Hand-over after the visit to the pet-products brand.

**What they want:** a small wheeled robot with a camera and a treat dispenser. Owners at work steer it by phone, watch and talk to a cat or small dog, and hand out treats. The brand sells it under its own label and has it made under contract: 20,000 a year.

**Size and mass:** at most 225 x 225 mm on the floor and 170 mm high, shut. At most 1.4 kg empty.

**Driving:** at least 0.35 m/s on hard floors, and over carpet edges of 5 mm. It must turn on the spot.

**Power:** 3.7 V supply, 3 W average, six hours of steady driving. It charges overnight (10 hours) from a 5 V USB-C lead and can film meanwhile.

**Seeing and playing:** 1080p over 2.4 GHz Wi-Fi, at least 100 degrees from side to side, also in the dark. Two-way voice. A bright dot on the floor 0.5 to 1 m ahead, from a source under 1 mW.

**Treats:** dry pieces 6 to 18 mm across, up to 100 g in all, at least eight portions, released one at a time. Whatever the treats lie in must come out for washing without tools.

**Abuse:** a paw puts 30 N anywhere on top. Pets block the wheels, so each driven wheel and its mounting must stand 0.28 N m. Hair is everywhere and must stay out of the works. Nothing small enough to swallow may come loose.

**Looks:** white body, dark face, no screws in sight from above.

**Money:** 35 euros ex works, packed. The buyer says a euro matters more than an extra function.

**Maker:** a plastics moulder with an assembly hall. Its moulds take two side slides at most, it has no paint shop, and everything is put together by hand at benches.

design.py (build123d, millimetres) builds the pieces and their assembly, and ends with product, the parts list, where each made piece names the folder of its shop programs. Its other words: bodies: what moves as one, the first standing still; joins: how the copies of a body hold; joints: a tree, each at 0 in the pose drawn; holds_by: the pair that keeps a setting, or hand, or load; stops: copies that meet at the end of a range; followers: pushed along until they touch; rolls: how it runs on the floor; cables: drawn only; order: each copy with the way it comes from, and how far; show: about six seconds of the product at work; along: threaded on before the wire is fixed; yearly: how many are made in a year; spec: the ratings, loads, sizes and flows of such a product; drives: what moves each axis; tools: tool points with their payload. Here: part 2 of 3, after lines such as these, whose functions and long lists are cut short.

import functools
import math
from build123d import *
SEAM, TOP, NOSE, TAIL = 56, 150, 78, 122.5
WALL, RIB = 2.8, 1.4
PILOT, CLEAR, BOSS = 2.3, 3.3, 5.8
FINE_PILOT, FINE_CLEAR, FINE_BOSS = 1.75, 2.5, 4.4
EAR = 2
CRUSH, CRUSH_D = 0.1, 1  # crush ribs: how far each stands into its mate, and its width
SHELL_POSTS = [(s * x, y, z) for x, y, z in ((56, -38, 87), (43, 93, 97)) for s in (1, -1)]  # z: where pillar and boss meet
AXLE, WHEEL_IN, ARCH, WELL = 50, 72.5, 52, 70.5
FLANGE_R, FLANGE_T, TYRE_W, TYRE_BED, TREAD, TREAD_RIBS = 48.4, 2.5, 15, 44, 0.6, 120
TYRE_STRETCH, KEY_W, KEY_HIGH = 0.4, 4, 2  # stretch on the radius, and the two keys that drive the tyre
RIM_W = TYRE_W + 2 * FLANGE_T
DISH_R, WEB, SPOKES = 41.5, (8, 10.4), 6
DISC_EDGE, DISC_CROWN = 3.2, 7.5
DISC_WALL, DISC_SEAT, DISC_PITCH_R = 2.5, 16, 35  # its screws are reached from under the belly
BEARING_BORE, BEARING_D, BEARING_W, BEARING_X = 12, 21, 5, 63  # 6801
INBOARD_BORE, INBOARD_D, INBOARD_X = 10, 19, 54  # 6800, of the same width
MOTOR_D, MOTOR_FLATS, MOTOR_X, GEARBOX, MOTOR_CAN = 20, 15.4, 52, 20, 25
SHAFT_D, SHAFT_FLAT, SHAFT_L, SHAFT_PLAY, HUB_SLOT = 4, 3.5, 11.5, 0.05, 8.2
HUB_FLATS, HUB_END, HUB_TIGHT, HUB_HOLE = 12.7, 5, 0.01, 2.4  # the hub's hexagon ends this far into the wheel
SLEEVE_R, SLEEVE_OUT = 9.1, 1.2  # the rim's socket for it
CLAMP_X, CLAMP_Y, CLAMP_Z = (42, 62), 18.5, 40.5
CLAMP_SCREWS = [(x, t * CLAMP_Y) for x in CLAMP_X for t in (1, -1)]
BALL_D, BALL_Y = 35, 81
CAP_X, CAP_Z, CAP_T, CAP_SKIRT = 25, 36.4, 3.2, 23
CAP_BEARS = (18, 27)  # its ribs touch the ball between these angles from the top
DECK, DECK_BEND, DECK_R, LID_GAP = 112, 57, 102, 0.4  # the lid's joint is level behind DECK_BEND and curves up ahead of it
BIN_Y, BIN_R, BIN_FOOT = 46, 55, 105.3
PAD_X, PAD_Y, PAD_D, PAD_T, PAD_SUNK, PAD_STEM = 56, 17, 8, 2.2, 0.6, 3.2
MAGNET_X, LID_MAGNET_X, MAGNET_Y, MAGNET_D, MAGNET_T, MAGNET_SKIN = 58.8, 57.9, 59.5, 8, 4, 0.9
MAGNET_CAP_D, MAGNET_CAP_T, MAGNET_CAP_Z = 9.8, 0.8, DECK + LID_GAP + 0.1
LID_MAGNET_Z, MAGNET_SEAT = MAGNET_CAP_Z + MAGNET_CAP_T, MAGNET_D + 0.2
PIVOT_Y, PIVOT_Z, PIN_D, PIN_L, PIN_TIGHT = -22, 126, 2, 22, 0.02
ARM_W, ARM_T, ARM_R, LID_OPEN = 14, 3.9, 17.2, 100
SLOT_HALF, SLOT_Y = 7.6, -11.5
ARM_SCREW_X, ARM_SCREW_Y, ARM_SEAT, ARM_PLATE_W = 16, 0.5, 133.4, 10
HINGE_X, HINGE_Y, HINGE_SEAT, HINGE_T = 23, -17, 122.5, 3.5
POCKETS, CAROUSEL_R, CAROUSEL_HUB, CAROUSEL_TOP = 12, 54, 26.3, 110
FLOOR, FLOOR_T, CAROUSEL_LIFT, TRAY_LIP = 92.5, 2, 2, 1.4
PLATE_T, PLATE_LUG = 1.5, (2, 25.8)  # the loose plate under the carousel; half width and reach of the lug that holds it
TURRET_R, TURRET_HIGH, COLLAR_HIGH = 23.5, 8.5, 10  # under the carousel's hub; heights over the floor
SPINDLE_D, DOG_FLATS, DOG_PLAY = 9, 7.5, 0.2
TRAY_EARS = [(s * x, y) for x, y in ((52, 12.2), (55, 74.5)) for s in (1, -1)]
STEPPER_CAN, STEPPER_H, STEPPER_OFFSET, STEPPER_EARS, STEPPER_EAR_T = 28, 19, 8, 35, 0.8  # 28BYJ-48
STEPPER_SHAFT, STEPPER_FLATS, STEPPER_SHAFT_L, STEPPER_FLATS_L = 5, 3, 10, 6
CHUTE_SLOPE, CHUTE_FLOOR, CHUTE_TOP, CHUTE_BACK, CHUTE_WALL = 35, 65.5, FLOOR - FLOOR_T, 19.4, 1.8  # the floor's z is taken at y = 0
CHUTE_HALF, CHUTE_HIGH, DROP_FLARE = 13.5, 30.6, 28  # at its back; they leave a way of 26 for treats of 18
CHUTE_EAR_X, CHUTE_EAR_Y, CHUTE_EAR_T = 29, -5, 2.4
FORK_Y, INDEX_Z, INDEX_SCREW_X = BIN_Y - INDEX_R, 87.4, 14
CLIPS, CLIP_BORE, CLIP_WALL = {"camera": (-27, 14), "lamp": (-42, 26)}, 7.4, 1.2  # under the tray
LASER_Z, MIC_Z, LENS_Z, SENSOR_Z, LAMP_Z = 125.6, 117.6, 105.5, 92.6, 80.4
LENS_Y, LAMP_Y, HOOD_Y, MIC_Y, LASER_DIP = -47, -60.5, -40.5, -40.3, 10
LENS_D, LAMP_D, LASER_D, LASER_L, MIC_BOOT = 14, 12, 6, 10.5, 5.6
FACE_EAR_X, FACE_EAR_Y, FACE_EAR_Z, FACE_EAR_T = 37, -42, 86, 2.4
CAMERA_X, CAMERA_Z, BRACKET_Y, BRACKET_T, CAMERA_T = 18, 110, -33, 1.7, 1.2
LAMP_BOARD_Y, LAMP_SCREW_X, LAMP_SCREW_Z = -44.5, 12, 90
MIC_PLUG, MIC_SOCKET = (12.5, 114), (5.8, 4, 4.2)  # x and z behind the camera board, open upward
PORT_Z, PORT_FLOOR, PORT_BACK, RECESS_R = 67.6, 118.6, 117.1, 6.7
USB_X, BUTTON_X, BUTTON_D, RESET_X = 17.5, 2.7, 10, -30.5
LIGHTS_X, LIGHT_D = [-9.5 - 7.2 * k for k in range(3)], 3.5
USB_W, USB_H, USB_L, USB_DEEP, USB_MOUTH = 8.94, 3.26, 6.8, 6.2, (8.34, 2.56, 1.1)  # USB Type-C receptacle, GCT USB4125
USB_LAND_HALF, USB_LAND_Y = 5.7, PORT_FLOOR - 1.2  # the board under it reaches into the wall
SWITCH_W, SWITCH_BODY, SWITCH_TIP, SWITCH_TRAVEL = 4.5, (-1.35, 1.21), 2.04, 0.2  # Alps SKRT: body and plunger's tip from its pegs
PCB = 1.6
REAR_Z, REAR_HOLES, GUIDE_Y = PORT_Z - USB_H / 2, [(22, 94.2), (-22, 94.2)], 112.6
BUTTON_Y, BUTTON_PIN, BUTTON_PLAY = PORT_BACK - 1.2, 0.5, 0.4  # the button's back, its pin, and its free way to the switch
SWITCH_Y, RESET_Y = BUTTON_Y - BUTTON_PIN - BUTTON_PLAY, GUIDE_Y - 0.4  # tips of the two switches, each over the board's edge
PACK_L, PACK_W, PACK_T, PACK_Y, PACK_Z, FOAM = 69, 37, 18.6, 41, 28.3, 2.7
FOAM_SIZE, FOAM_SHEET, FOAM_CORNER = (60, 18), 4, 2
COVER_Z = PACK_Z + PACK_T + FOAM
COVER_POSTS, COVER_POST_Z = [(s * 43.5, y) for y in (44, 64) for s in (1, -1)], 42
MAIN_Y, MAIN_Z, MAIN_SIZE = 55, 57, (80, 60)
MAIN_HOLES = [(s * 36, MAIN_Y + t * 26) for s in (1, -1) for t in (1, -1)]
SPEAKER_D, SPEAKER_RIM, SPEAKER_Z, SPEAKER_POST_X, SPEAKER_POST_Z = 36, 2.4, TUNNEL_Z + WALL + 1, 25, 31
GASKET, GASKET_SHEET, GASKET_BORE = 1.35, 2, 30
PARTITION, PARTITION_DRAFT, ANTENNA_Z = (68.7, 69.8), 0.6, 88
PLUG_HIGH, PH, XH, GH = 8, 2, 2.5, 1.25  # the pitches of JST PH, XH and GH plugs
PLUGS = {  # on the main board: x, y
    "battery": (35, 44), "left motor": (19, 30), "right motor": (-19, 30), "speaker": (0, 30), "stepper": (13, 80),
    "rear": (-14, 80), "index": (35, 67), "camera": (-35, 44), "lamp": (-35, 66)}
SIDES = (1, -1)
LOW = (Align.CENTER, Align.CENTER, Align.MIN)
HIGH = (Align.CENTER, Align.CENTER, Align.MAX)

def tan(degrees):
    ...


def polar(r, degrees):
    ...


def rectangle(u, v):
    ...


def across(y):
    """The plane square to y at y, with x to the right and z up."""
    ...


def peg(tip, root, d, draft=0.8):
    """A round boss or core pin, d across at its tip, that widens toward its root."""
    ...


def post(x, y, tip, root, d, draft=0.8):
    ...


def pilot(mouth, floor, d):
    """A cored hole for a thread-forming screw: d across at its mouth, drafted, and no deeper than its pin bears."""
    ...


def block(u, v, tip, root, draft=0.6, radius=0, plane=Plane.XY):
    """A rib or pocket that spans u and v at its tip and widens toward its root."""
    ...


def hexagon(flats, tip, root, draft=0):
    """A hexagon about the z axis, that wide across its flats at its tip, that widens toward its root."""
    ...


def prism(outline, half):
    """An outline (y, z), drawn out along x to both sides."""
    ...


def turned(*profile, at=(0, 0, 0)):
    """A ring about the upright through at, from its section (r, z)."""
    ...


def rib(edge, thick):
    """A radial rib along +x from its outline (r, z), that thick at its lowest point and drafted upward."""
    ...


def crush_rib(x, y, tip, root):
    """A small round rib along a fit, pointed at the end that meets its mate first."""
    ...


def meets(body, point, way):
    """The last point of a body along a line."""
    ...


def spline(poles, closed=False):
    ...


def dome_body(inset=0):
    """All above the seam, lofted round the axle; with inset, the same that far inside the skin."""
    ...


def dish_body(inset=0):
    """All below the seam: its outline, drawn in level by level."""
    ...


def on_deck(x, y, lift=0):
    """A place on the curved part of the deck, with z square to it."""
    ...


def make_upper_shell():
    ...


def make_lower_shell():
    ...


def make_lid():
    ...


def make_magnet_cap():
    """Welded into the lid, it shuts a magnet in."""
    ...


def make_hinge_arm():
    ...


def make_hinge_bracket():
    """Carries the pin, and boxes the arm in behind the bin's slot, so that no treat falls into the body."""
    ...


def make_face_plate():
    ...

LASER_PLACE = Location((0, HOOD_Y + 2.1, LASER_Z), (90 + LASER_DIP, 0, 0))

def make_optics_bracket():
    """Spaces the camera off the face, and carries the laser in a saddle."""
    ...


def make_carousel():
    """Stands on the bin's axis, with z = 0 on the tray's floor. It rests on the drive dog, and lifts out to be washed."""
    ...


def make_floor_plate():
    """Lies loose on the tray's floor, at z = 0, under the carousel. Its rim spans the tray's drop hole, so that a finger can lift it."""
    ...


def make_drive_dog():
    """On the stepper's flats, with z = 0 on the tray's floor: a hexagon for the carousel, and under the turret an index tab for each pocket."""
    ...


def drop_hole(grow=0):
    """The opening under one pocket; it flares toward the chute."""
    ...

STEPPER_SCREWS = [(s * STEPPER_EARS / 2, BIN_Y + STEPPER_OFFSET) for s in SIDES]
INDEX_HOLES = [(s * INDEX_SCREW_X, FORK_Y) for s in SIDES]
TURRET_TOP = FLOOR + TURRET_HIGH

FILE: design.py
@functools.cache
def make_tray():
    """The bin's floor, flat and shut but for the drop hole. Stepper and index sensor lie on its dry side, under a turret."""
    under, roof, lip, collar = FLOOR - FLOOR_T, TURRET_TOP - FLOOR_T, BIN_FOOT - EAR, SPINDLE_D / 2 + 0.6
    posts = [(s * CHUTE_EAR_X, CHUTE_EAR_Y, CHUTE_TOP, lip, BOSS, PILOT) for s in SIDES] + [(x, y, under, roof, BOSS, PILOT) for x, y in STEPPER_SCREWS]
    posts += [(x, y, REAR_Z, under, FINE_BOSS, FINE_PILOT) for x, y in REAR_HOLES] + [(x, y, INDEX_Z, roof, FINE_BOSS, FINE_PILOT) for x, y in INDEX_HOLES]
    with BuildPart() as tray:
        add(turned(
            (collar, roof), (collar + 0.06, FLOOR + COLLAR_HIGH), (collar + 1.6, FLOOR + COLLAR_HIGH), (collar + 1.7, TURRET_TOP), (TURRET_R - 0.15, TURRET_TOP), (TURRET_R, FLOOR),
            (BIN_R - 0.1, FLOOR), (BIN_R + 0.1, BIN_FOOT), (BIN_R + 2.25, BIN_FOOT), (BIN_R + 2.6, BIN_FOOT + TRAY_LIP), (BIN_R + 3.7, BIN_FOOT + TRAY_LIP), (BIN_R + 3.8, lip),
            (BIN_R + 2, lip), (BIN_R + 1.8, under), (TURRET_R - 1.8, under), (TURRET_R - 1.95, roof), at=(0, BIN_Y, 0)))
        add(block((-SLOT_HALF - 1, SLOT_HALF + 1), (BIN_Y - BIN_R - 6, BIN_Y - BIN_R), BIN_FOOT + 0.3, BIN_FOOT + 3, 5), mode=Mode.SUBTRACT)  # clears the hinge arm
        for x, y in TRAY_EARS:
            with BuildSketch(Plane.XY.offset(lip)):
                with Locations((x, y)):
                    Circle(4.2)
                    Circle(FINE_CLEAR / 2, mode=Mode.SUBTRACT)
            extrude(amount=EAR)
        add([post(x, y, z, root, boss) for x, y, z, root, boss, _ in posts])
        for x, y in REAR_HOLES:  # gussets take the push of plug and button
            add(rib([(0, REAR_Z + 2.5), (0, under + 0.5), (-15, under + 0.5), (-15, under - 0.5)], RIB).moved(Location((x, y, 0), (0, 0, 90))))
        for x, y in STEPPER_SCREWS:  # a fence round each of its ears locates the stepper
            fence = turned((3.8, under - 1.2), (4.8, under - 1.2), (4.85, under + 0.5), (3.5, under + 0.5), at=(x, y, 0))
            add(fence & block((1.1 * x, 2 * x), (y - 6, y + 6), under - 2, FLOOR, 0))
        add(block((-PLATE_LUG[0], PLATE_LUG[0]), (BIN_Y + TURRET_R - 1, BIN_Y + PLATE_LUG[1]), FLOOR + PLATE_T - 0.3, FLOOR - 0.5))  # keeps the loose plate from turning
        add(drop_hole(), mode=Mode.SUBTRACT)
        add([pilot((x, y, z), (x, y, min(root + 0.8, lip - 0.8)), d) for x, y, z, root, _, d in posts], mode=Mode.SUBTRACT)
    return tray.part


def chute_body(grow, ends):
    """The treats' way between two values of y: a round floor under a flat roof, widening downhill. With grow, that far outside it."""
    wires, thick = [], grow / polar(1, CHUTE_SLOPE)[0]
    bowl = [(0, 0), (0.35, 0), (0.75, 0.13), (0.94, 0.35), (0.98, 0.6)] + ([(1, 1)] if grow else [(1, 0.89), (0.97, 1), (0.72, 1)])  # shares of half width and height
    for y in ends:
        run = CHUTE_BACK - y
        half, high = CHUTE_HALF + 0.097 * run + grow, CHUTE_HIGH + 0.05 * run + 2 * thick
        low = CHUTE_FLOOR + y * (tan(CHUTE_SLOPE) + 0.02) - thick
        poles = [(u * half, y, low + v * high) for u, v in [(-u, v) for u, v in bowl[:0:-1]] + bowl]
        wires.append(Wire([spline(poles), Edge.make_line(poles[-1], poles[0])]))
    return Solid.make_loft(wires, ruled=True)


def chute_way(grow, end):
    """The same from y = end up to the tray, shut behind by a wall that stands square to the slope."""
    back = Plane((0, CHUTE_BACK, CHUTE_TOP), z_dir=(0, *polar(1, CHUTE_SLOPE - 1))).offset(grow)
    return chute_body(grow, (CHUTE_BACK + 12, end)).split(back, Keep.BOTTOM).split(Plane.XY.offset(CHUTE_TOP), Keep.BOTTOM)


@functools.cache
def make_chute():
    square = Vector(0, tan(CHUTE_SLOPE), -1) * CHUTE_EAR_T  # ears and slots run square to the slope, as the mould opens
    with BuildSketch(Plane.XY.offset(CHUTE_TOP)) as ears:
        with Locations((0, CHUTE_EAR_Y - square.Y / 2)):
            RectangleRounded(2 * CHUTE_EAR_X + 9, 11, 3)
            with GridLocations(2 * CHUTE_EAR_X, 0, 2, 1):
                SlotCenterToCenter(square.Y, CLEAR, rotation=90, mode=Mode.SUBTRACT)
    with BuildPart() as chute:
        add(chute_way(CHUTE_WALL, -82))
        add(dish_body(WALL + 0.5) + block((-40, 40), (-72, 35), SEAM - 1, FLOOR, 0), mode=Mode.INTERSECT)
        add(Solid.extrude(ears.sketch.face(), square))
        add(chute_way(0, -85), mode=Mode.SUBTRACT)
    return chute.part


# ---------------------------------------------------------------- wheels: z runs outward along the axle, from the wheel's inner face


DISC_SCREWS = [polar(DISC_PITCH_R, angle) for angle in (30, 150, 270)]


HUB_FOOT, HUB_STEP, HUB_SHOULDER, SHAFT_END = (x - WHEEL_IN for x in (INBOARD_X, INBOARD_X + BEARING_W, BEARING_X + BEARING_W, MOTOR_X + SHAFT_L))


def shaft_bore(mouth):
    """The D bore for the motor's shaft."""
    with BuildSketch(Plane.XY.offset(mouth)) as outline:
        Circle((SHAFT_D + SHAFT_PLAY) / 2)
        with Locations((0, SHAFT_FLAT - (SHAFT_D - SHAFT_PLAY) / 2)):
            Rectangle(SHAFT_D + 1, 2, align=(Align.CENTER, Align.MIN), mode=Mode.SUBTRACT)
    return Solid.extrude(outline.sketch.face(), (0, 0, SHAFT_END - mouth))


@functools.cache
def make_hub():
    """The wheel's axle: a journal for each bearing, a D bore for the motor's shaft, and a hexagon for the rim."""
    small, large = ((bore + HUB_TIGHT) / 2 for bore in (INBOARD_BORE, BEARING_BORE))
    with BuildPart() as hub:
        add(turned(
            (0, HUB_FOOT), (small - 0.3, HUB_FOOT), (small, HUB_FOOT + 0.3), (small, HUB_STEP), (large - 0.3, HUB_STEP), (large, HUB_STEP + 0.3), (large, HUB_SHOULDER), (0, HUB_SHOULDER)))
        add(hexagon(HUB_FLATS, HUB_END, HUB_SHOULDER))
        add([shaft_bore(HUB_FOOT), post(0, 0, HUB_END, HUB_FOOT, HUB_HOLE, 0)], mode=Mode.SUBTRACT)
        add(post(0, 0, HUB_FOOT + 0.3, HUB_FOOT - 0.1, SHAFT_D + SHAFT_PLAY, 45), mode=Mode.SUBTRACT)  # lead-in
    return hub.part


@functools.cache
def make_rim():
    seat, recess = HUB_END + EAR, SLEEVE_R - 2.2
    with BuildPart() as rim:
        add(turned(
            (0, -SLEEVE_OUT), (SLEEVE_R, -SLEEVE_OUT), (SLEEVE_R + 0.15, WEB[0]),
            (DISH_R - 0.15, WEB[0]), (DISH_R, 0), (FLANGE_R, 0), (FLANGE_R, FLANGE_T - 0.2), (TYRE_BED, FLANGE_T), (TYRE_BED, RIM_W - FLANGE_T), (FLANGE_R, RIM_W - FLANGE_T + 0.2), (FLANGE_R, RIM_W),
            (DISH_R + 0.05, RIM_W), (DISH_R - 0.15, WEB[1]), (recess + 0.1, WEB[1]), (recess, seat), (0, seat)))
        with PolarLocations(0, SPOKES):
            add(rib([(SLEEVE_R - 1, 0.6), (SLEEVE_R - 1, WEB[0] + 1), (DISH_R + 0.8, WEB[0] + 1), (DISH_R + 0.8, 1.5)], 1.2))
        add([hexagon(HUB_FLATS + 0.1, HUB_END, -SLEEVE_OUT, 0.6), hexagon(HUB_FLATS + 0.1, 0.5 - SLEEVE_OUT, -SLEEVE_OUT - 0.1, 35)], mode=Mode.SUBTRACT)  # socket and lead-in
        with PolarLocations(0, 6, 30):
            add(crush_rib(HUB_FLATS / 2 - CRUSH + CRUSH_D / 2, 0, 0.6 - SLEEVE_OUT, HUB_END + 0.5))
        with PolarLocations(0, 2):
            add(block((-KEY_W / 2, KEY_W / 2), (FLANGE_T - 1, RIM_W - FLANGE_T + 1), TYRE_BED + KEY_HIGH, TYRE_BED - 1, 3, plane=Plane.YZ))
        for x, y in DISC_SCREWS:
            add(post(x, y, DISC_SEAT + 1.5, WEB[1] - 1, 8))
            add([post(x, y, DISC_SEAT - EAR, WEB[0] - 1, 5), post(x, y, DISC_SEAT, DISC_SEAT + 2, FINE_BOSS + 0.3, 12)], mode=Mode.SUBTRACT)  # takes the disc's boss
        add([post(x, y, WEB[1], DISC_SEAT + 1, FINE_CLEAR, 0) for x, y in DISC_SCREWS] + [post(0, 0, HUB_END - 1, seat + 1, HUB_HOLE, 0)], mode=Mode.SUBTRACT)
    return rim.part


@functools.cache
def make_tyre():  # the bore is as moulded, the tread as stretched on the rim
    pitch, root = 360 / TREAD_RIBS, AXLE - TREAD
    with BuildPart() as tyre:
        with BuildSketch(Plane.XY.offset(FLANGE_T)):
            with BuildLine():
                for k in range(TREAD_RIBS):
                    ThreePointArc(polar(root, (k - 0.5) * pitch), polar(AXLE, k * pitch), polar(root, (k + 0.5) * pitch))
            make_face()
            Circle(TYRE_BED - TYRE_STRETCH, mode=Mode.SUBTRACT)
            Rectangle(2 * (TYRE_BED + KEY_HIGH), KEY_W, mode=Mode.SUBTRACT)
        extrude(amount=TYRE_W)
    return tyre.part


@functools.cache
def make_wheel_disc():
    top, edge, wall = RIM_W + DISC_CROWN, RIM_W + DISC_EDGE, DISC_WALL
    ball = (FLANGE_R**2 + (top - edge) ** 2) / (2 * (top - edge))
    under = lambda r: top - ball + math.sqrt((ball - wall) ** 2 - r * r)
    with BuildPart() as disc:
        with BuildSketch(Plane.XZ) as profile:
            with BuildLine():
                skirt = FLANGE_R - wall
                RadiusArc((0, top), (FLANGE_R - 0.05, edge), ball)
                Polyline((FLANGE_R - 0.05, edge), (FLANGE_R, RIM_W), (skirt, RIM_W), (skirt - 0.05, under(skirt)))
                RadiusArc((skirt - 0.05, under(skirt)), (0, top - wall), wall - ball)
                Line((0, top - wall), (0, top))
            make_face()
            fillet(profile.vertices().sort_by_distance((FLANGE_R, edge))[0], 2)
        revolve(axis=Axis.Z)
        add([post(x, y, DISC_SEAT, under(DISC_PITCH_R) + 1, FINE_BOSS) for x, y in DISC_SCREWS])
        add([pilot((x, y, DISC_SEAT), (x, y, under(DISC_PITCH_R)), FINE_PILOT) for x, y in DISC_SCREWS], mode=Mode.SUBTRACT)
    return disc.part


def screw_well(x, y, seat, top, grow=0):
    """The bore of a well whose floor lies on a post at seat; with grow, that far into its wall."""
    return post(x, y, seat + EAR - grow, top, 6.4 + 1.8 * grow, 1)


def clamp_bounds():
    return block((CLAMP_X[0] - 6.3, BEARING_X + BEARING_W - 0.7), (-30, 30), AXLE + 13, AXLE, 3.2)


def on_axle(side, x):
    return Location((side * x, 0, AXLE), (0, side * 90, 0))


@functools.cache
def make_motor_clamp():
    """Shuts over the gearbox and both bearings; its screws sit in wells. Two ribs lead the outer bearing's load to the screws beside it."""
    middle, r = INBOARD_X + BEARING_W / 2, MOTOR_D / 2
    with BuildPart() as clamp:
        add(peg((CLAMP_X[0] - 8, 0, AXLE), (WELL, 0, AXLE), BEARING_D + 2 * EAR, 0))
        add(clamp_bounds(), mode=Mode.INTERSECT)
        with BuildSketch(Plane.XY.offset(AXLE)):
            with Locations((sum(CLAMP_X) / 2, 0)):
                RectangleRounded(CLAMP_X[1] - CLAMP_X[0] + 11.6, 2 * CLAMP_Y + 11.6, 5.8)
        extrude(amount=EAR)
        arch_rib = prism([(-CLAMP_Y - 2, AXLE + 1), (CLAMP_Y + 2, AXLE + 1), (CLAMP_Y + 1, AXLE + 5), (6, AXLE + 16), (-6, AXLE + 16), (-CLAMP_Y - 1, AXLE + 5)], WELL)
        add([arch_rib & block((x - 0.7, x + 0.7), (-30, 30), AXLE + 16, AXLE) for x in (CLAMP_X[1] - 4.3, CLAMP_X[1] + 4.3)])
        for x, y in CLAMP_SCREWS:
            add(screw_well(x, y, CLAMP_Z, AXLE + 1, EAR))
            add([screw_well(x, y, CLAMP_Z, AXLE + 3), post(x, y, CLAMP_Z - 1, AXLE, CLEAR, 0)], mode=Mode.SUBTRACT)
        seats = turned(
            (0, 0), (r, 0), (r, middle - 1.8), (INBOARD_D / 2, middle - 1.5), (INBOARD_D / 2, middle + 1.5), (r, middle + 1.8), (r, BEARING_X - 0.4),
            (BEARING_D / 2, BEARING_X - 0.1), (BEARING_D / 2, WELL), (0, WELL))
        add(seats.moved(on_axle(1, 0)), mode=Mode.SUBTRACT)
    return clamp.part


# ---------------------------------------------------------------- small mouldings


@functools.cache
def make_caster_cap():
    """Six ribs carry the tail on the ball, near its top. The skirt stands close round it, and shuts the socket off from the body."""
    r = BALL_D / 2
    (_, inner), (high, _) = (polar(r, angle) for angle in CAP_BEARS)
    with BuildPart() as cap:
        with BuildSketch(Plane.XY.offset(CAP_Z)):
            Circle(r + 1.3)
            SlotOverall(2 * CAP_X + 11, 16)
        extrude(amount=CAP_T, taper=-1)
        add([post(s * CAP_X, 0, CAP_Z + CAP_T, CAP_Z, CLEAR + 0.2) for s in SIDES], mode=Mode.SUBTRACT)
        add(turned((r - 0.4, CAP_SKIRT), (r + 0.8, CAP_SKIRT), (r + 1, CAP_Z), (r - 0.6, CAP_Z)))
        with PolarLocations(0, 6, 90):
            add(block((inner, r), (-0.8, 0.8), r + high, CAP_Z, 1))
        with Locations((0, 0, BALL_D / 2)):
            Sphere(BALL_D / 2 + 0.04, mode=Mode.SUBTRACT)
    return cap.part


@functools.cache
def make_speaker_clamp():
    r = SPEAKER_D / 2
    with BuildPart() as clamp:
        with BuildSketch(Plane.XY.offset(SPEAKER_POST_Z)):
            Circle(r + 0.2)
            SlotCenterToCenter(2 * SPEAKER_POST_X, 8)
            Circle(r - 3.5, mode=Mode.SUBTRACT)
            with GridLocations(2 * SPEAKER_POST_X, 0, 2, 1):
                Circle(CLEAR / 2, mode=Mode.SUBTRACT)
        extrude(amount=EAR)
        add(turned((r - 1.6, SPEAKER_Z + GASKET + 1.2), (r - 0.2, SPEAKER_Z + GASKET + 1.2), (r - 0.1, SPEAKER_POST_Z), (r - 1.7, SPEAKER_POST_Z)))
    return clamp.part


@functools.cache
def make_speaker_gasket():
    with BuildPart() as gasket:
        with BuildSketch():
            Circle(SPEAKER_D / 2)
            Circle(GASKET_BORE / 2, mode=Mode.SUBTRACT)
        extrude(amount=GASKET_SHEET)
    return gasket.part


@functools.cache
def make_battery_cover():
    """Holds the pack down and carries the main board."""
    with BuildPart() as cover:
        with BuildSketch(Plane.XY.offset(COVER_Z)):
            with Locations((0, MAIN_Y)):
                RectangleRounded(2 * COVER_POSTS[0][0] + 12, MAIN_SIZE[1], 6)
            with Locations((0, MAIN_Y + 16)):
                RectangleRounded(50, 14, 4, mode=Mode.SUBTRACT)
        extrude(amount=EAR)
        add([screw_well(x, y, COVER_POST_Z, COVER_Z + 1, EAR) for x, y in COVER_POSTS] + [post(x, y, MAIN_Z, COVER_Z + 1, FINE_BOSS) for x, y in MAIN_HOLES])
        add([block((-47, 47), (y - 0.6, y + 0.6), COVER_Z + EAR + 3.2, COVER_Z + 1) for y in (MAIN_HOLES[1][1] + 9.8 * k for k in range(4))])
        for x, y in COVER_POSTS:
            add([screw_well(x, y, COVER_POST_Z, COVER_Z + 3), post(x, y, COVER_POST_Z - 1, COVER_POST_Z + 3, CLEAR, 0)], mode=Mode.SUBTRACT)
        add([pilot((x, y, MAIN_Z), (x, y, COVER_Z + 1.2), FINE_PILOT) for x, y in MAIN_HOLES], mode=Mode.SUBTRACT)
    return cover.part


@functools.cache
def make_foam_pad():
    with BuildPart() as pad:
        with BuildSketch():
            RectangleRounded(*FOAM_SIZE, FOAM_CORNER)
        extrude(amount=-FOAM_SHEET)
    return pad.part


@functools.cache
def make_rim_pad():
    """z = 0 is its seat. Its stem leans, so that it stands upright in the shell; the barb locks under the deck."""
    tilt = math.asin((DECK_BEND - PAD_Y) / DECK_R)
    way = Vector(0, -math.sin(tilt), math.cos(tilt))
    with BuildPart() as pad:
        add(turned((0, 0), (PAD_D / 2, 0), (PAD_D / 2 - 0.5, -PAD_T), (0, -PAD_T)))
        fillet(pad.edges().group_by(Axis.Z)[0], 0.7)
        add(peg(way * -0.5, way * 4, PAD_STEM, 0))
        add(peg(way * 7, way * 1.2, 2.2, 15).split(Plane.XY.offset(WALL - PAD_SUNK + 0.05)))
    return pad.part


@functools.cache
def make_power_button():
    """z = 0 is the back of its flange. Its pin works the switch; the board's edge stops the flange just beyond."""
    r, flange, high = BUTTON_D / 2, PORT_BACK - BUTTON_Y, 4.3
    with BuildPart() as button:
        add(turned(
            (0, -BUTTON_PIN), (1.1, -BUTTON_PIN), (1.15, high - 1.4), (r - 1.4, high - 1.4), (r - 1.3, 0), (r + 1, 0), (r + 1, flange), (r, flange),
            (r - 0.05, high - 0.4), (r - 0.5, high), (3.5, high), (3.1, high + 0.5), (0, high + 0.5)))
    return button.part


@functools.cache
def make_light_guide():
    """Three rods on a bar, held in their holes by crush ribs; a collar on each stops behind the wall."""
    with BuildPart() as guide:
        with BuildSketch(across(GUIDE_Y)):
            with Locations((LIGHTS_X[1], PORT_Z - 0.4)):
                RectangleRounded(LIGHTS_X[0] - LIGHTS_X[2] + 5, 5.8, 1.5)
        extrude(amount=-1.5)
        for x in LIGHTS_X:
            inner, outer = (meets(dome_body(inset), (x - 2.2, 0, PORT_Z + 1), (0, 1, 0)).Y for inset in (WALL, 0))
            collar = min(inner, PORT_BACK) - 0.1
            add([peg((x, outer - 0.4, PORT_Z), (x, GUIDE_Y + 1, PORT_Z), LIGHT_D - 0.4), peg((x, collar, PORT_Z), (x, GUIDE_Y + 1, PORT_Z), LIGHT_D + 0.7)])
            ribs = [crush_rib(*polar(LIGHT_D / 2 + CRUSH - CRUSH_D / 2, angle), outer - 0.6, collar - 0.5) for angle in (90, 210, 330)]
            add([each.moved(Location((x, 0, PORT_Z), (-90, 0, 0))) for each in ribs])
    return guide.part


# ---------------------------------------------------------------- circuit boards, bare

REAR_OUTLINE = [
    (-34, 90), (26, 90), (26, RESET_Y), (USB_X + USB_LAND_HALF, SWITCH_Y), (USB_X + USB_LAND_HALF, USB_LAND_Y), (USB_X - USB_LAND_HALF, USB_LAND_Y),
    (USB_X - USB_LAND_HALF, SWITCH_Y), (-5.5, SWITCH_Y), (-5.5, RESET_Y), (-34, RESET_Y)]

BOARDS = {  # outline, screw holes
    "main": (rectangle(*((-size / 2, size / 2) for size in MAIN_SIZE)), [(x, y - MAIN_Y) for x, y in MAIN_HOLES]),
    "rear": (REAR_OUTLINE, REAR_HOLES),
    "lamp": (rectangle((-16, 16), (-8.4, 15.6)), [(s * LAMP_SCREW_X, LAMP_SCREW_Z - LAMP_Z) for s in SIDES]),
    "index": (rectangle((-18, 28.5), (-6, 4.8)), [(x, FORK_Y - y) for x, y in INDEX_HOLES]),
}
BOARD_HOLE = 2.4


def board_corner(outline):
    return 1 if len(outline) == 4 else 0.6


def bare_board(name):
    outline, holes = BOARDS[name]
    with BuildPart() as board:
        with BuildSketch() as shape:
            Polygon(*outline, align=None)
            fillet(shape.vertices(), board_corner(outline))
            with Locations(*holes):
                Circle(BOARD_HOLE / 2, mode=Mode.SUBTRACT)
        extrude(amount=PCB)
    return board.part


def make_main_board():
    return bare_board("main")


def make_rear_board():
    return bare_board("rear")


def make_lamp_board():
    return bare_board("lamp")


def make_index_board():
    return bare_board("index")


# ---------------------------------------------------------------- bought parts


def pan_head_screw(d, length, head, high, point):
    with BuildPart() as screw:
        add(turned((0, -length), (d / 2 - 0.4 * point, -length), (d / 2, point - length), (d / 2, 0), (head / 2, 0), (head / 2, 0.55 * high), (0.33 * head, high), (0, high)))
        with Locations((0, 0, high)):
            for turn in (0, 90):
                Box(0.5 * head, 0.12 * head, high / 2, rotation=(0, 0, turn), align=HIGH, mode=Mode.SUBTRACT)
    return screw.part


def make_stout_screw():
    return pan_head_screw(2.9, 9.5, 5.5, 2.4, 2.3)


def make_camera_screw():
    return pan_head_screw(2.2, 9.5, 4.2, 1.8, 1.8)


def make_fine_screw():
    return pan_head_screw(2.2, 6.5, 4.2, 1.8, 1.8)


def make_axle_screw():
    return pan_head_screw(2, 20, 4, 1.6, 0.25)


def ring(bore, d, low, high):
    with BuildPart() as part:
        with BuildSketch(Plane.XY.offset(low)):
            Circle(d / 2)
            if bore:
                Circle(bore / 2, mode=Mode.SUBTRACT)
        extrude(amount=high - low)
    return part.part


def make_inner_ring():  # each bearing is two plain rings, without balls and shields
    return ring(BEARING_BORE, 14.9, 0, BEARING_W)


def make_outer_ring():
    return ring(15, BEARING_D, 0, BEARING_W)


def make_inboard_inner_ring():
    return ring(INBOARD_BORE, 12.9, 0, BEARING_W)


def make_inboard_outer_ring():
    return ring(13, INBOARD_D, 0, BEARING_W)


def make_gear_motor():
    """z = 0 is the gearbox's front; behind it the flat-sided motor, then its encoder and plug."""
    back = -GEARBOX - MOTOR_CAN
    with BuildPart() as motor:
        Cylinder(MOTOR_D / 2, GEARBOX, align=HIGH)
        Cylinder(3.5, 0.8, align=LOW)
        with BuildSketch(Plane.XY.offset(-GEARBOX)):
            Circle(MOTOR_D / 2)
            Rectangle(MOTOR_D, MOTOR_FLATS, mode=Mode.INTERSECT)
        extrude(amount=-MOTOR_CAN)
        with Locations((0, 0, back)):
            Cylinder(MOTOR_D / 2, 1.2, align=HIGH)
            Cylinder(5.5, 4.5, align=HIGH)
        with Locations((0, 8, back - 1)):
            Box(10, 4, 4, align=HIGH)
        Cylinder(SHAFT_D / 2 + 0.03, 12, mode=Mode.SUBTRACT)
    return motor.part


def make_motor_shaft():
    with BuildPart() as shaft:
        add(ring(0, SHAFT_D, -5.5, SHAFT_L))
        chamfer(shaft.edges().group_by(Axis.Z)[-1], 0.3)
        with Locations((0, SHAFT_FLAT - SHAFT_D / 2, 1.5)):
            Box(SHAFT_D, 1, SHAFT_L, align=(Align.CENTER, Align.MIN, Align.MIN), mode=Mode.SUBTRACT)
        add(ring(0, 2, SHAFT_L - 6, SHAFT_L), mode=Mode.SUBTRACT)
    return shaft.part


def make_stepper():
    """z = 0 is the face of its ears; the shaft stands on the z axis."""
    with BuildPart() as motor:
        with Locations((0, STEPPER_OFFSET, 0)):
            Cylinder(STEPPER_CAN / 2, STEPPER_H, align=HIGH)
        fillet(motor.edges().group_by(Axis.Z)[0], 0.8)
        with BuildSketch():
            with Locations((0, STEPPER_OFFSET)):
                SlotCenterToCenter(STEPPER_EARS, 7)
                with GridLocations(STEPPER_EARS, 0, 2, 1):
                    Circle(2.1, mode=Mode.SUBTRACT)
        extrude(amount=-STEPPER_EAR_T)
        Cylinder(4.5, 1.5, align=LOW)
        with Locations((0, STEPPER_OFFSET + 13, -1.5)):
            Box(14.6, 8, STEPPER_H - 2.5, align=HIGH)  # wire cover
        Cylinder(STEPPER_SHAFT / 2 + 0.05, 12, mode=Mode.SUBTRACT)
    return motor.part


def make_stepper_shaft():
    with BuildPart() as shaft:
        add(ring(0, STEPPER_SHAFT, -5.5, STEPPER_SHAFT_L))
        with Locations(*[(0, s * STEPPER_FLATS, STEPPER_SHAFT_L) for s in SIDES]):
            Box(STEPPER_SHAFT, STEPPER_FLATS, STEPPER_FLATS_L, align=HIGH, mode=Mode.SUBTRACT)
    return shaft.part


def make_speaker():
    """The rim lies on z = 0, and the sound goes down."""
    r = SPEAKER_D / 2
    with BuildPart() as speaker:
        add(turned((r, 0), (r, 1.2), (r - 2.7, 1.2), (r - 3.1, 3.5), (8, 3.5), (8, 5.5), (0, 5.5), (0, 1), (5.8, 2.2), (r - SPEAKER_RIM, 0.5), (r - SPEAKER_RIM, 0)))
    return speaker.part


def make_battery():
    with BuildPart() as pack:
        with BuildSketch(Plane.YZ):
            SlotOverall(PACK_W, PACK_T)
        extrude(amount=PACK_L / 2, both=True)
        fillet(pack.edges().group_by(Axis.X)[0] + pack.edges().group_by(Axis.X)[-1], 1)
    return pack.part


def make_ball():
    with BuildPart() as ball:
        Sphere(BALL_D / 2)
    return ball.part


def make_hinge_pin():  # its knurl, which bites into one cheek, is left out
    with BuildPart() as pin:
        Cylinder(PIN_D / 2, PIN_L, align=LOW)
        chamfer(pin.edges().filter_by(GeomType.CIRCLE), 0.2)
    return pin.part


def make_magnet():
    return ring(0, MAGNET_D, 0, MAGNET_T)


LENS_L = BRACKET_Y + BRACKET_T - LENS_Y


def make_camera_board():
    """z = 0 is its front; processor, radio and the sockets for supply and microphone lie behind."""
    with BuildPart() as board:
        with BuildSketch() as outline:
            Rectangle(2 * CAMERA_X + 6, 28)
            chamfer(outline.vertices(), 3)
            with Locations(*[(s * CAMERA_X, CAMERA_Z - LENS_Z) for s in SIDES]):
                Circle(BOARD_HOLE / 2, mode=Mode.SUBTRACT)
        extrude(amount=-CAMERA_T)
        for x, y, size in ((-3, 2, (10, 10, 1.2)), (9, -3, (10, 12, 1.8)), (-11, -9, (10, 4, 4)), (MIC_PLUG[0], MIC_PLUG[1] - LENS_Z, MIC_SOCKET)):
            with Locations((x, y, -CAMERA_T)):
                Box(*size, align=HIGH)
    return board.part


def make_camera_lens():
    r = LENS_D / 2
    with BuildPart() as lens:
        Box(17, 17, 3.5, align=LOW)
        add(turned(
            (0, 3), (r + 0.5, 3), (r + 0.5, 9), (6, 9), (6, 11.5), (r, 11.5), (r, LENS_L - 0.4), (r - 0.4, LENS_L), (r - 1.1, LENS_L), (r - 1.5, LENS_L - 0.6),
            (4.9, LENS_L - 0.6), (4.7, LENS_L - 0.2), (4.2, LENS_L - 0.2), (4, LENS_L - 1.5), (0, LENS_L - 1.5)))
    return lens.part

def dome_lens(d, low, edge, top):
    with BuildPart() as lens:
        with BuildSketch(Plane.XZ):
            with BuildLine():
                Polyline((0, top), (0, low), (d / 2, low), (d / 2, edge))
                TangentArc((0, top), (d / 2, edge), tangent=(1, 0))
            make_face()
        revolve(axis=Axis.Z)
    return lens.part


def make_camera_glass():
    return dome_lens(8, LENS_L - 1.5, LENS_L - 1.2, LENS_L - 0.2)


LAMP_L = LAMP_BOARD_Y - LAMP_Y


def make_lamp_reflector():
    r = LAMP_D / 2
    with BuildPart() as lamp:
        add(turned(
            (0, 0), (4, 0), (4, 4), (r, 7), (r, LAMP_L - 0.3), (r - 0.3, LAMP_L), (r - 0.9, LAMP_L), (r - 1.4, LAMP_L - 1.2), (r - 2, LAMP_L - 1.2),
            (r - 2.3, LAMP_L - 0.5), (3.2, LAMP_L - 0.5), (2.8, LAMP_L - 4), (0, LAMP_L - 4)))
    return lamp.part


def make_lamp_lens():
    return dome_lens(5.4, LAMP_L - 4, LAMP_L - 2.6, LAMP_L - 0.6)


def make_light_sensor():
    return dome_lens(3, 0, 7.4, 8.8)


def make_laser():
    with BuildPart() as laser:
        Cylinder(LASER_D / 2, LASER_L, align=HIGH)
        chamfer(laser.edges().group_by(Axis.Z)[-1], 0.4)
        Cylinder(0.8, 1.5, align=HIGH, mode=Mode.SUBTRACT)
    return laser.part


def make_microphone():
    with BuildPart() as microphone:
        Cylinder(MIC_BOOT / 2, 2.5, align=HIGH)
        Cylinder(1.3, 0.6, align=HIGH, mode=Mode.SUBTRACT)
    return microphone.part


def make_usb_socket():
    """z = 0 is its mouth."""
    with BuildPart() as socket:
        with BuildSketch():
            RectangleRounded(USB_W, USB_H, 1.3)
        extrude(amount=-USB_L)
        with BuildSketch():
            RectangleRounded(*USB_MOUTH)
        extrude(amount=-USB_DEEP, mode=Mode.SUBTRACT)
    return socket.part


def make_usb_tongue():
    with BuildPart() as tongue:
        with BuildSketch(Plane.XY.offset(-USB_DEEP)):
            RectangleRounded(*USB_MOUTH)
        extrude(amount=1.5)
        with Locations((0, 0, -USB_DEEP)):
            Box(6.7, 0.7, 5, align=LOW)
    return tongue.part


def make_switch():
    """z = 0 is the tip of its plunger, which lies USB_H / 2 over the board."""
    with BuildPart() as switch:
        with Locations((0, 0, SWITCH_BODY[1] - SWITCH_TIP)):
            Box(SWITCH_W, USB_H, SWITCH_BODY[1] - SWITCH_BODY[0], align=HIGH)
        Box(2.1, 1.3, 1.6 + SWITCH_TRAVEL, align=HIGH, mode=Mode.SUBTRACT)
    return switch.part


def make_plunger():
    with BuildPart() as plunger:
        Box(2, 1.2, 1.6, align=HIGH)
    return plunger.part


def make_index_fork():
    with BuildPart() as fork:
        Box(4.4, 7, 7.8, align=LOW)
        with Locations((0, 0, 2.8)):
            Box(4.4, 3, 5, align=LOW, mode=Mode.SUBTRACT)
    return fork.part


def make_cable_clip():
    """Sticks on at z = 0; the lead runs along y through its hook."""
    r = CLIP_BORE / 2
    with BuildPart() as clip:
        with BuildSketch(Plane.XZ):
            with Locations((0, -CLIP_WALL - r)):
                Circle(r + CLIP_WALL - 0.1)
                Circle(r, mode=Mode.SUBTRACT)
                Rectangle(2 * CLIP_BORE, 0.6, rotation=45, align=(Align.MIN, Align.CENTER), mode=Mode.SUBTRACT)
        extrude(amount=3, both=True)
        Box(12, 12, CLIP_WALL, align=HIGH)
    return clip.part


def make_antenna():
    with BuildPart() as antenna:
        Box(10, 40, 0.3, align=LOW)
    return antenna.part


# ---------------------------------------------------------------- assembly

DOWN, FORWARD, BACK = (180, 0, 0), (90, 0, 0), (-90, 0, 0)  # where a piece's own z points
REAR_UNDER, MAIN_TOP, STEPPER_Z = REAR_Z - PCB, MAIN_Z + PCB, FLOOR - FLOOR_T
CAMERA_Y = BRACKET_Y + BRACKET_T


if __name__ == "__main__":
    stout_screw, fine_screw = make_stout_screw(), make_fine_screw()
    wheels = [on_axle(s, WHEEL_IN) for s in SIDES]
    camera, lamp = Location((0, CAMERA_Y, LENS_Z), FORWARD), Location((0, LAMP_BOARD_Y, LAMP_Z), FORWARD)
    usb = Location((USB_X, PORT_FLOOR, PORT_Z), BACK)
    switches = [Location((x, y, PORT_Z), BACK) for x, y in ((BUTTON_X, SWITCH_Y), (RESET_X, RESET_Y))]
    assembly = Compound(children=[
        Location() * make_lower_shell(),  # Lower shell-1
        Location() * make_upper_shell(),  # Upper shell-1
        *[Location((x, y, z - EAR), DOWN) * stout_screw for x, y, z in SHELL_POSTS],  # Shell screw
        *[place * make_hub() for place in wheels],  # Hub
        *[place * make_rim() for place in wheels],  # Rim
        *[place * make_tyre() for place in wheels],  # Tyre
        *[place * make_wheel_disc() for place in wheels],  # Wheel disc
        *[place * Location((x, y, DISC_SEAT - EAR), DOWN) * fine_screw for place in wheels for x, y in DISC_SCREWS],  # Disc screw
        *[place * Location((0, 0, HUB_END + EAR)) * make_axle_screw() for place in wheels],  # Axle screw with nylon patch
        *[on_axle(s, BEARING_X) * make_inner_ring() for s in SIDES],  # Bearing inner ring
        *[on_axle(s, BEARING_X) * make_outer_ring() for s in SIDES],  # Bearing outer ring
        *[on_axle(s, INBOARD_X) * make_inboard_inner_ring() for s in SIDES],  # Inboard bearing inner ring
        *[on_axle(s, INBOARD_X) * make_inboard_outer_ring() for s in SIDES],  # Inboard bearing outer ring
        *[on_axle(s, MOTOR_X) * make_gear_motor() for s in SIDES],  # Gear motor
        *[on_axle(s, MOTOR_X) * make_motor_shaft() for s in SIDES],  # Motor shaft
        *[Location((0, 0, 0), (0, 0, turn)) * make_motor_clamp() for turn in (0, 180)],  # Motor clamp
        *[Location((s * x, y, CLAMP_Z + EAR)) * stout_screw for s in SIDES for x, y in CLAMP_SCREWS],  # Clamp screw
        Location((0, BALL_Y, BALL_D / 2)) * make_ball(),  # Caster ball-1
        Location((0, BALL_Y, 0)) * make_caster_cap(),  # Caster cap-1
        *[Location((s * CAP_X, BALL_Y, CAP_Z + CAP_T)) * stout_screw for s in SIDES],  # Caster screw
        Location((0, 0, SPEAKER_Z)) * make_speaker_gasket(),  # Speaker gasket-1
        Location((0, 0, SPEAKER_Z + GASKET)) * make_speaker(),  # Speaker-1
        Location() * make_speaker_clamp(),  # Speaker clamp-1
        *[Location((s * SPEAKER_POST_X, 0, SPEAKER_POST_Z + EAR)) * stout_screw for s in SIDES],  # Speaker screw
        Location((0, PACK_Y, PACK_Z + PACK_T / 2)) * make_battery(),  # Battery-1
        Location((0, PACK_Y, COVER_Z)) * make_foam_pad(),  # Foam pad-1
        Location() * make_battery_cover(),  # Battery cover-1
        *[Location((x, y, COVER_POST_Z + EAR)) * stout_screw for x, y in COVER_POSTS],  # Cover screw
        Location((0, MAIN_Y, MAIN_Z)) * make_main_board(),  # Main board-1
        *[Location((x, y, MAIN_TOP)) * fine_screw for x, y in MAIN_HOLES],  # Main board screw
        Location() * make_lid(),  # Lid-1
        Location() * make_hinge_arm(),  # Hinge arm-1
        *[Location((s * ARM_SCREW_X, ARM_SCREW_Y, ARM_SEAT - HINGE_T), DOWN) * stout_screw for s in SIDES],  # Lid screw
        Location() * make_hinge_bracket(),  # Hinge bracket-1
        Location((-PIN_L / 2, PIVOT_Y, PIVOT_Z), (0, 90, 0)) * make_hinge_pin(),  # Hinge pin-1
        *[Location((s * HINGE_X, HINGE_Y, HINGE_SEAT - HINGE_T), DOWN) * stout_screw for s in SIDES],  # Hinge screw
        *[Location((s * LID_MAGNET_X, MAGNET_Y, LID_MAGNET_Z)) * make_magnet() for s in SIDES],  # Lid magnet
        *[Location((s * LID_MAGNET_X, MAGNET_Y, MAGNET_CAP_Z)) * make_magnet_cap() for s in SIDES],  # Magnet cap
        *[Location((s * MAGNET_X, MAGNET_Y, DECK - MAGNET_SKIN - MAGNET_T)) * make_magnet() for s in SIDES],  # Shell magnet
        *[on_deck(s * PAD_X, PAD_Y, -PAD_SUNK) * Location((0, 0, 0), DOWN) * make_rim_pad() for s in SIDES],  # Rim pad
        Location() * make_face_plate(),  # Face plate-1
        *[Location((s * FACE_EAR_X, FACE_EAR_Y, FACE_EAR_Z), DOWN) * stout_screw for s in SIDES],  # Face screw
        Location() * make_optics_bracket(),  # Optics bracket-1
        camera * make_camera_board(),  # Camera board-1
        camera * make_camera_lens(),  # Camera lens-1
        camera * make_camera_glass(),  # Camera glass-1
        *[Location((s * CAMERA_X, CAMERA_Y + CAMERA_T, CAMERA_Z), BACK) * make_camera_screw() for s in SIDES],  # Camera screw
        LASER_PLACE * make_laser(),  # Laser-1
        Location((0, MIC_Y, MIC_Z), FORWARD) * make_microphone(),  # Microphone-1
        Location((0, LAMP_BOARD_Y, LAMP_Z), (90, 180, 0)) * make_lamp_board(),  # Lamp board-1
        lamp * make_lamp_reflector(),  # Night lamp-1
        lamp * make_lamp_lens(),  # Night lamp lens-1
        Location((0, LAMP_BOARD_Y, SENSOR_Z), FORWARD) * make_light_sensor(),  # Light sensor-1
        *[Location((s * LAMP_SCREW_X, LAMP_BOARD_Y + PCB, LAMP_SCREW_Z), BACK) * fine_screw for s in SIDES],  # Lamp board screw
        Location() * make_tray(),  # Tray-1
        *[Location((x, y, BIN_FOOT - EAR), DOWN) * fine_screw for x, y in TRAY_EARS],  # Tray screw
        Location((0, BIN_Y, FLOOR)) * make_floor_plate(),  # Floor plate-1
        Location((0, BIN_Y, FLOOR)) * make_carousel(),  # Carousel-1
        Location((0, BIN_Y, FLOOR)) * make_drive_dog(),  # Drive dog-1
        Location((0, BIN_Y, STEPPER_Z)) * make_stepper(),  # Stepper-1
        Location((0, BIN_Y, STEPPER_Z)) * make_stepper_shaft(),  # Stepper shaft-1
        *[Location((x, y, STEPPER_Z - STEPPER_EAR_T), DOWN) * stout_screw for x, y in STEPPER_SCREWS],  # Stepper screw
        Location((0, FORK_Y, INDEX_Z), DOWN) * make_index_board(),  # Index board-1
        Location((0, FORK_Y, INDEX_Z)) * make_index_fork(),  # Index sensor-1
        *[Location((x, y, INDEX_Z - PCB), DOWN) * fine_screw for x, y in INDEX_HOLES],  # Index board screw
        Location() * make_chute(),  # Chute-1
        *[Location((s * CHUTE_EAR_X, CHUTE_EAR_Y, CHUTE_TOP - CHUTE_EAR_T), DOWN) * stout_screw for s in SIDES],  # Chute screw
        *[Location((x, y, STEPPER_Z)) * make_cable_clip() for x, y in CLIPS.values()],  # Cable clip
        Location((0, 0, REAR_UNDER)) * make_rear_board(),  # Rear board-1
        usb * make_usb_socket(),  # USB socket-1
        usb * make_usb_tongue(),  # USB tongue-1
        *[place * make_switch() for place in switches],  # Switch
        *[place * make_plunger() for place in switches],  # Switch plunger
        *[Location((x, y, REAR_UNDER), DOWN) * fine_screw for x, y in REAR_HOLES],  # Rear board screw
        Location((BUTTON_X, BUTTON_Y, PORT_Z), BACK) * make_power_button(),  # Power button-1
        Location() * make_light_guide(),  # Light guide-1
        Location((PARTITION[0] - (ANTENNA_Z - SEAM + 2) * tan(PARTITION_DRAFT), -10, ANTENNA_Z), (0, -90 - PARTITION_DRAFT, 0)) * make_antenna(),  # Antenna-1
    ])


def made(folder, material, finish):
    return {"folder": folder, "material": material, "finish": finish}


def unit(name, material, finish, grams, **more):
    return {"bought": name, "material": material, "finish": finish, "grams": grams, **more}


def copies(name, *numbers):
    return [f"{name}-{n}" for n in numbers]


def put(what, way=None, travel=20):
    what = [what] if isinstance(what, str) else what
    return {"put": what, "from": list(way), "travel": travel} if way else {"put": what}


def lead(d, colours, first, last, *points):
    """A flat lead through points, one core for each colour, from pin 1 on. first and last: the step from pin 1 to pin 2 at its two ends."""
    points, colours, end = [Vector(p) for p in points], colours.split(), len(points) - 1
    legs = [(b - a).normalized() for a, b in zip(points, points[1:])]
    ways = [(a + b).normalized() for a, b in zip(legs[:1] + legs, legs + legs[-1:])]
    if end > 2:
        ways[-2] = ways[-1]  # straight into the plug
    rows = [Vector(first)]
    for way in ways[1:]:
        rows.append((rows[-1] - way * rows[-1].dot(way)).normalized() * (d + 0.05))
    last = Vector(last)
    twist = rows[-1].get_signed_angle(last, ways[-1])
    steps = [row.rotate(Axis((0, 0, 0), way), twist * k / (end - 1)) for k, (row, way) in enumerate(zip(rows[:-2], ways))] + [last, last]
    return [
        {"d": d, "finish": f"{colour} plastic", "through": [["body", list(p + step * (n - (len(colours) - 1) / 2)), list(way)] for p, step, way in zip(points, steps, ways)]}
        for n, colour in enumerate(colours)]


def plug(name):
    """The last two points of a lead that ends on the main board."""
    return [(*PLUGS[name], MAIN_TOP + high) for high in (PLUG_HIGH, 0)]


def clip(name):
    """The points of a lead that runs rearward through its clip."""
    x, y = CLIPS[name]
    return [(x, y + along, STEPPER_Z - CLIP_WALL - CLIP_BORE / 2) for along in (-5, 5)]


def wheel_steps(n):
    out, inward = (SIDES[n - 1], 0, 0), (-SIDES[n - 1], 0, 0)
    return [
        put(f"Rim-{n}"), put(f"Tyre-{n}", out, 25), put(f"Hub-{n}", inward, 10), put([f"Bearing inner ring-{n}", f"Bearing outer ring-{n}"], inward, 18),
        put([f"Inboard bearing inner ring-{n}", f"Inboard bearing outer ring-{n}"], inward, 10),
        put([f"Gear motor-{n}", f"Motor shaft-{n}"], inward, 15), put(f"Axle screw with nylon patch-{n}", out, 35), put(f"Wheel disc-{n}", out, 20),
        put(copies("Disc screw", 3 * n - 2, 3 * n - 1, 3 * n), inward, 20)]


def wheel_body(n):
    names = "Hub", "Rim", "Tyre", "Wheel disc", "Axle screw with nylon patch", "Bearing inner ring", "Inboard bearing inner ring", "Motor shaft"
    return [f"{name}-{n}" for name in names] + copies("Disc screw", 3 * n - 2, 3 * n - 1, 3 * n)


WHITE, BLACK = "#f1eeec plastic", "#141416 plastic"
ABOVE, BELOW, AHEAD, BEHIND = (0, 0, 1), (0, 0, -1), (0, -1, 0), (0, 1, 0)
GEAR_MOTOR = "gear motor 20 mm, 3.7 V, 1:125, 80 rpm, 0.12 N m, with Hall encoder and suppression capacitors"
STEPPER = "geared stepper 28BYJ-48, 5 V, 1:64, 0.034 N m"
CAMERA = "Wi-Fi camera module 1080p, 160 degree lens, 5 V 1.5 W, with microSD slot"
LAMP = "infrared LED 850 nm 0.3 W in a 12 mm reflector"
USB = "USB Type-C socket, 6 pins, 3 A"
SWITCH = "side-push tactile switch 4.5 x 3.4, 1.6 N"
MOTOR_PLUG_X = MOTOR_X - GEARBOX - MOTOR_CAN - 3

product = {
    "name": "Wheeled pet companion camera robot with treat dispenser",
    "yearly": 20000,
    "pieces": {
        "Upper shell": made("upper_shell", "ABS", WHITE),
        "Lower shell": made("lower_shell", "ABS", WHITE),
        "Lid": made("lid", "ABS", WHITE),
        "Magnet cap": made("magnet_cap", "ABS", WHITE),
        "Hinge arm": made("hinge_arm", "PBT-GF30", WHITE),
        "Hinge bracket": made("hinge_bracket", "PBT-GF30", BLACK),
        "Face plate": made("face_plate", "PC", BLACK),
        "Optics bracket": made("optics_bracket", "ABS", BLACK),
        "Tray": made("tray", "ABS", BLACK),
        "Carousel": made("carousel", "ABS", BLACK),
        "Floor plate": made("floor_plate", "ABS", BLACK),
        "Drive dog": made("drive_dog", "ABS", BLACK),
        "Chute": made("chute", "ABS", WHITE),
        "Hub": made("hub", "sintered steel", "blackened steel"),
        "Rim": made("rim", "ABS", BLACK),
        "Tyre": made("tyre", "TPE", "#8ea6ba rubber"),
        "Rim pad": made("rim_pad", "TPE", "#ddd8d6 rubber"),
        "Wheel disc": made("wheel_disc", "ABS", WHITE),
        "Motor clamp": made("motor_clamp", "ABS", BLACK),
        "Caster cap": made("caster_cap", "PA6", WHITE),
        "Speaker clamp": made("speaker_clamp", "ABS", BLACK),
        "Speaker gasket": made("speaker_gasket", "foam", "dark grey rubber"),
        "Battery cover": made("battery_cover", "ABS", BLACK),
        "Foam pad": made("foam_pad", "foam", "dark grey rubber"),
        "Power button": made("power_button", "ABS", "#a9a4a4 plastic"),
        "Light guide": made("light_guide", "PC", "#8c8a8a plastic"),
        "Main board": made("main_board", "FR4", "green"),
        "Rear board": made("rear_board", "FR4", "green"),
        "Lamp board": made("lamp_board", "FR4", "black"),
        "Index board": made("index_board", "FR4", "green"),
        "Gear motor": unit(GEAR_MOTOR, "steel", "zinc steel", 52),
        "Motor shaft": unit(GEAR_MOTOR, "steel", "steel", 2, threads=[{"male": False, "d": 2, "pitch": 0.4, "from": [0, 0, SHAFT_L], "to": [0, 0, SHAFT_L - 6]}]),
        "Bearing inner ring": {"bought": "BEARING 6801"},
        "Bearing outer ring": {"bought": "BEARING 6801"},
        "Inboard bearing inner ring": {"bought": "BEARING 6800"},
        "Inboard bearing outer ring": {"bought": "BEARING 6800"},
        "Stepper": unit(STEPPER, "zinc steel", "zinc steel", 35),
        "Stepper shaft": unit(STEPPER, "steel", "brass", 2),
        "Caster ball": unit("solid acetal ball 35 mm", "acetal (POM)", WHITE, 31.6),
        "Speaker": unit("loudspeaker 36 mm, 8 ohm, 1 W", "zinc steel", "blackened steel", 9),
        "Battery": unit("lithium-ion pack 3.7 V 6 Ah, two 18650 cells, with protection and thermistor", "steel", "blue plastic", 105),
        "Camera board": unit(CAMERA, "FR4", BLACK, 9),
        "Camera lens": unit(CAMERA, "PC", BLACK, 6),
        "Camera glass": unit(CAMERA, "glass", "#20242c plastic", 0.3),
        "Laser": unit("laser module 6 x 10.5, 650 nm, under 1 mW, 3 V 20 mA", "brass", "brass", 1.6),
        "Microphone": unit("electret microphone 4 x 1.5 in a rubber boot, with lead and plug", "silicone", "black rubber", 0.2),
        "Night lamp": unit(LAMP, "aluminium", "chrome", 2),
        "Night lamp lens": unit(LAMP, "epoxy", "clear", 0.1),
        "Light sensor": unit("ambient light phototransistor 3 mm on a spacer", "epoxy", BLACK, 0.1),
        "Index sensor": unit("slotted optical sensor, 3 mm gap", "PC", BLACK, 0.3),
        "USB socket": unit(USB, "stainless steel", "steel", 0.6),
        "USB tongue": unit(USB, "PA6", BLACK, 0.1),
        "Switch": unit(SWITCH, "stainless steel", "steel", 0.1),
        "Switch plunger": unit(SWITCH, "PA6", BLACK, 0.01),
        "Antenna": unit("self-adhesive flexible antenna 2.4 GHz, 40 x 10", "polyimide", BLACK, 0.5),
        "Cable clip": unit("self-adhesive cable clip 12 x 12, for a bundle of 7", "PA6", WHITE, 0.4),
        "Hinge pin": unit(f"knurled hinge pin {PIN_D} x {PIN_L}", "stainless steel", "steel", 0.5),
        "Axle screw with nylon patch": {"bought": "ISO7045 M2x20"},
        "Camera screw": {"bought": "TAPPING 2.2x9.5"},
        **{f"{name} magnet": {"bought": f"MAGNET {MAGNET_D}x{MAGNET_T}"} for name in ("Lid", "Shell")},
        **{f"{name} screw": {"bought": "TAPPING 2.9x9.5"} for name in ("Shell", "Clamp", "Cover", "Face", "Chute", "Caster", "Speaker", "Lid", "Hinge", "Stepper")},
        **{f"{name} screw": {"bought": "TAPPING 2.2x6.5"} for name in ("Disc", "Tray", "Main board", "Lamp board", "Index board", "Rear board")},
    },
    "bodies": {
        "body": ["Lower shell-1"],
        "left wheel": wheel_body(1),
        "right wheel": wheel_body(2),
        "carousel": ["Drive dog-1", "Carousel-1", "Stepper shaft-1"],
        "lid": ["Lid-1", "Hinge arm-1", *copies("Lid screw", 1, 2), *copies("Lid magnet", 1, 2), *copies("Magnet cap", 1, 2)],
        "caster": ["Caster ball-1"],
        "button": ["Power button-1"],
        "switch": ["Switch plunger-1"],
        "reset": ["Switch plunger-2"],
    },
    "joins": [
        *([f"{name}-{n}", f"Hub-{n}", "press"] for name in ("Bearing inner ring", "Inboard bearing inner ring", "Rim") for n in (1, 2)),
        *([f"Tyre-{n}", f"Rim-{n}", "press"] for n in (1, 2)),  # stretched over the flange and keyed
        *([copy, "Upper shell-1", "press"] for copy in copies("Rim pad", 1, 2)),  # the soft barb is pushed through the deck
        *([f"{name}-{n}", on, "glue"] for name, on in (("Lid magnet", "Lid-1"), ("Shell magnet", "Upper shell-1"), ("Cable clip", "Tray-1")) for n in (1, 2)),
        *([copy, "Lid-1", "weld"] for copy in copies("Magnet cap", 1, 2)),  # ultrasonic
        ["Drive dog-1", "Stepper shaft-1", "press"], ["Carousel-1", "Drive dog-1", "rests"], ["Floor plate-1", "Tray-1", "rests"],
        ["Hinge pin-1", "Hinge bracket-1", "press"], ["Microphone-1", "Face plate-1", "press"], ["Light guide-1", "Upper shell-1", "press"],
        ["Laser-1", "Optics bracket-1", "glue"], ["Antenna-1", "Upper shell-1", "glue"],
        ["Foam pad-1", "Battery cover-1", "glue"], ["Speaker gasket-1", "Lower shell-1", "glue"],  # self-adhesive; squeezed by a third, but drawn at full thickness
        ["Camera lens-1", "Camera board-1", "glue"], ["Camera glass-1", "Camera lens-1", "glue"], ["USB tongue-1", "USB socket-1", "crimp"],  # their makers' own joins
        ["Night lamp-1", "Lamp board-1", "solder"], ["Light sensor-1", "Lamp board-1", "solder"], ["Index sensor-1", "Index board-1", "solder"],
        *([copy, "Rear board-1", "solder"] for copy in ("USB socket-1", "Switch-1", "Switch-2")),
    ],
    "joints": [
        *({"name": name, "type": "hinge", "on": "body", "moves": name, "at": [s * BEARING_X, 0, AXLE], "axis": [1, 0, 0]} for s, name in zip(SIDES, ("left wheel", "right wheel"))),
        {"name": "carousel", "type": "hinge", "on": "body", "moves": "carousel", "at": [0, BIN_Y, FLOOR], "axis": [0, 0, 1]},
        {"name": "lid", "type": "hinge", "on": "body", "moves": "lid", "at": [0, PIVOT_Y, PIVOT_Z], "axis": [1, 0, 0], "range": [0, LID_OPEN], "holds_by": "hand"},
        {"name": "caster", "type": "ball", "on": "body", "moves": "caster", "at": [0, BALL_Y, BALL_D / 2], "axis": [1, 0, 0]},
        # The switch's own spring returns the button as far as its free way; that spring is not drawn
        {"name": "button", "type": "slide", "on": "body", "moves": "button", "at": [BUTTON_X, PORT_BACK, PORT_Z], "axis": [0, -1, 0], "range": [0, BUTTON_PLAY + SWITCH_TRAVEL]},
        {"name": "switch", "type": "slide", "on": "body", "moves": "switch", "at": [BUTTON_X, SWITCH_Y, PORT_Z], "axis": [0, -1, 0], "range": [0, SWITCH_TRAVEL]},
        {"name": "reset", "type": "slide", "on": "body", "moves": "reset", "at": [RESET_X, RESET_Y, PORT_Z], "axis": [0, -1, 0], "range": [0, SWITCH_TRAVEL]},  # by a pin, through its hole
    ],
    "stops": [
        {"joint": "lid", "at": 0, "between": ["Lid-1", "Rim pad-1"]},
        {"joint": "lid", "at": LID_OPEN, "between": ["Hinge arm-1", "Upper shell-1"]},
        {"joint": "button", "at": 0, "between": ["Power button-1", "Upper shell-1"]},
        {"joint": "button", "at": BUTTON_PLAY + SWITCH_TRAVEL, "between": ["Power button-1", "Switch plunger-1"]},
        *({"joint": name, "at": SWITCH_TRAVEL, "between": [f"Switch plunger-{n}", f"Switch-{n}"]} for n, name in ((1, "switch"), (2, "reset"))),
    ],
    "followers": [{"joint": "switch", "between": ["Switch plunger-1", "Power button-1"], "toward": -1}],
    "rolls": {"along": [0, -1, 0], "wheels": [["left wheel", "Tyre-1"], ["right wheel", "Tyre-2"], ["caster.turn", "Caster ball-1"]]},
    "drives": [
        # The wheels' peak is what the bridges' limit of 0.6 A lets through; the motor alone stalls at 0.28 N m
        # The controller ramps them at 2 m/s2, since the tail lifts at 3
        *({"joint": name, "by": [f"Gear motor-{n}", f"Motor shaft-{n}"], "rated": 0.12, "peak": 0.14, "speed": 480} for n, name in ((1, "left wheel"), (2, "right wheel"))),
        {"joint": "carousel", "by": ["Stepper-1", "Stepper shaft-1"], "rated": 0.032, "peak": 0.032, "speed": 30},  # a pocket a second, with 4.7 V on its coils
    ],
    "tools": [{"on": "Carousel-1", "at": [0, BIN_Y, CAROUSEL_TOP], "payload_kg": 0.1}],
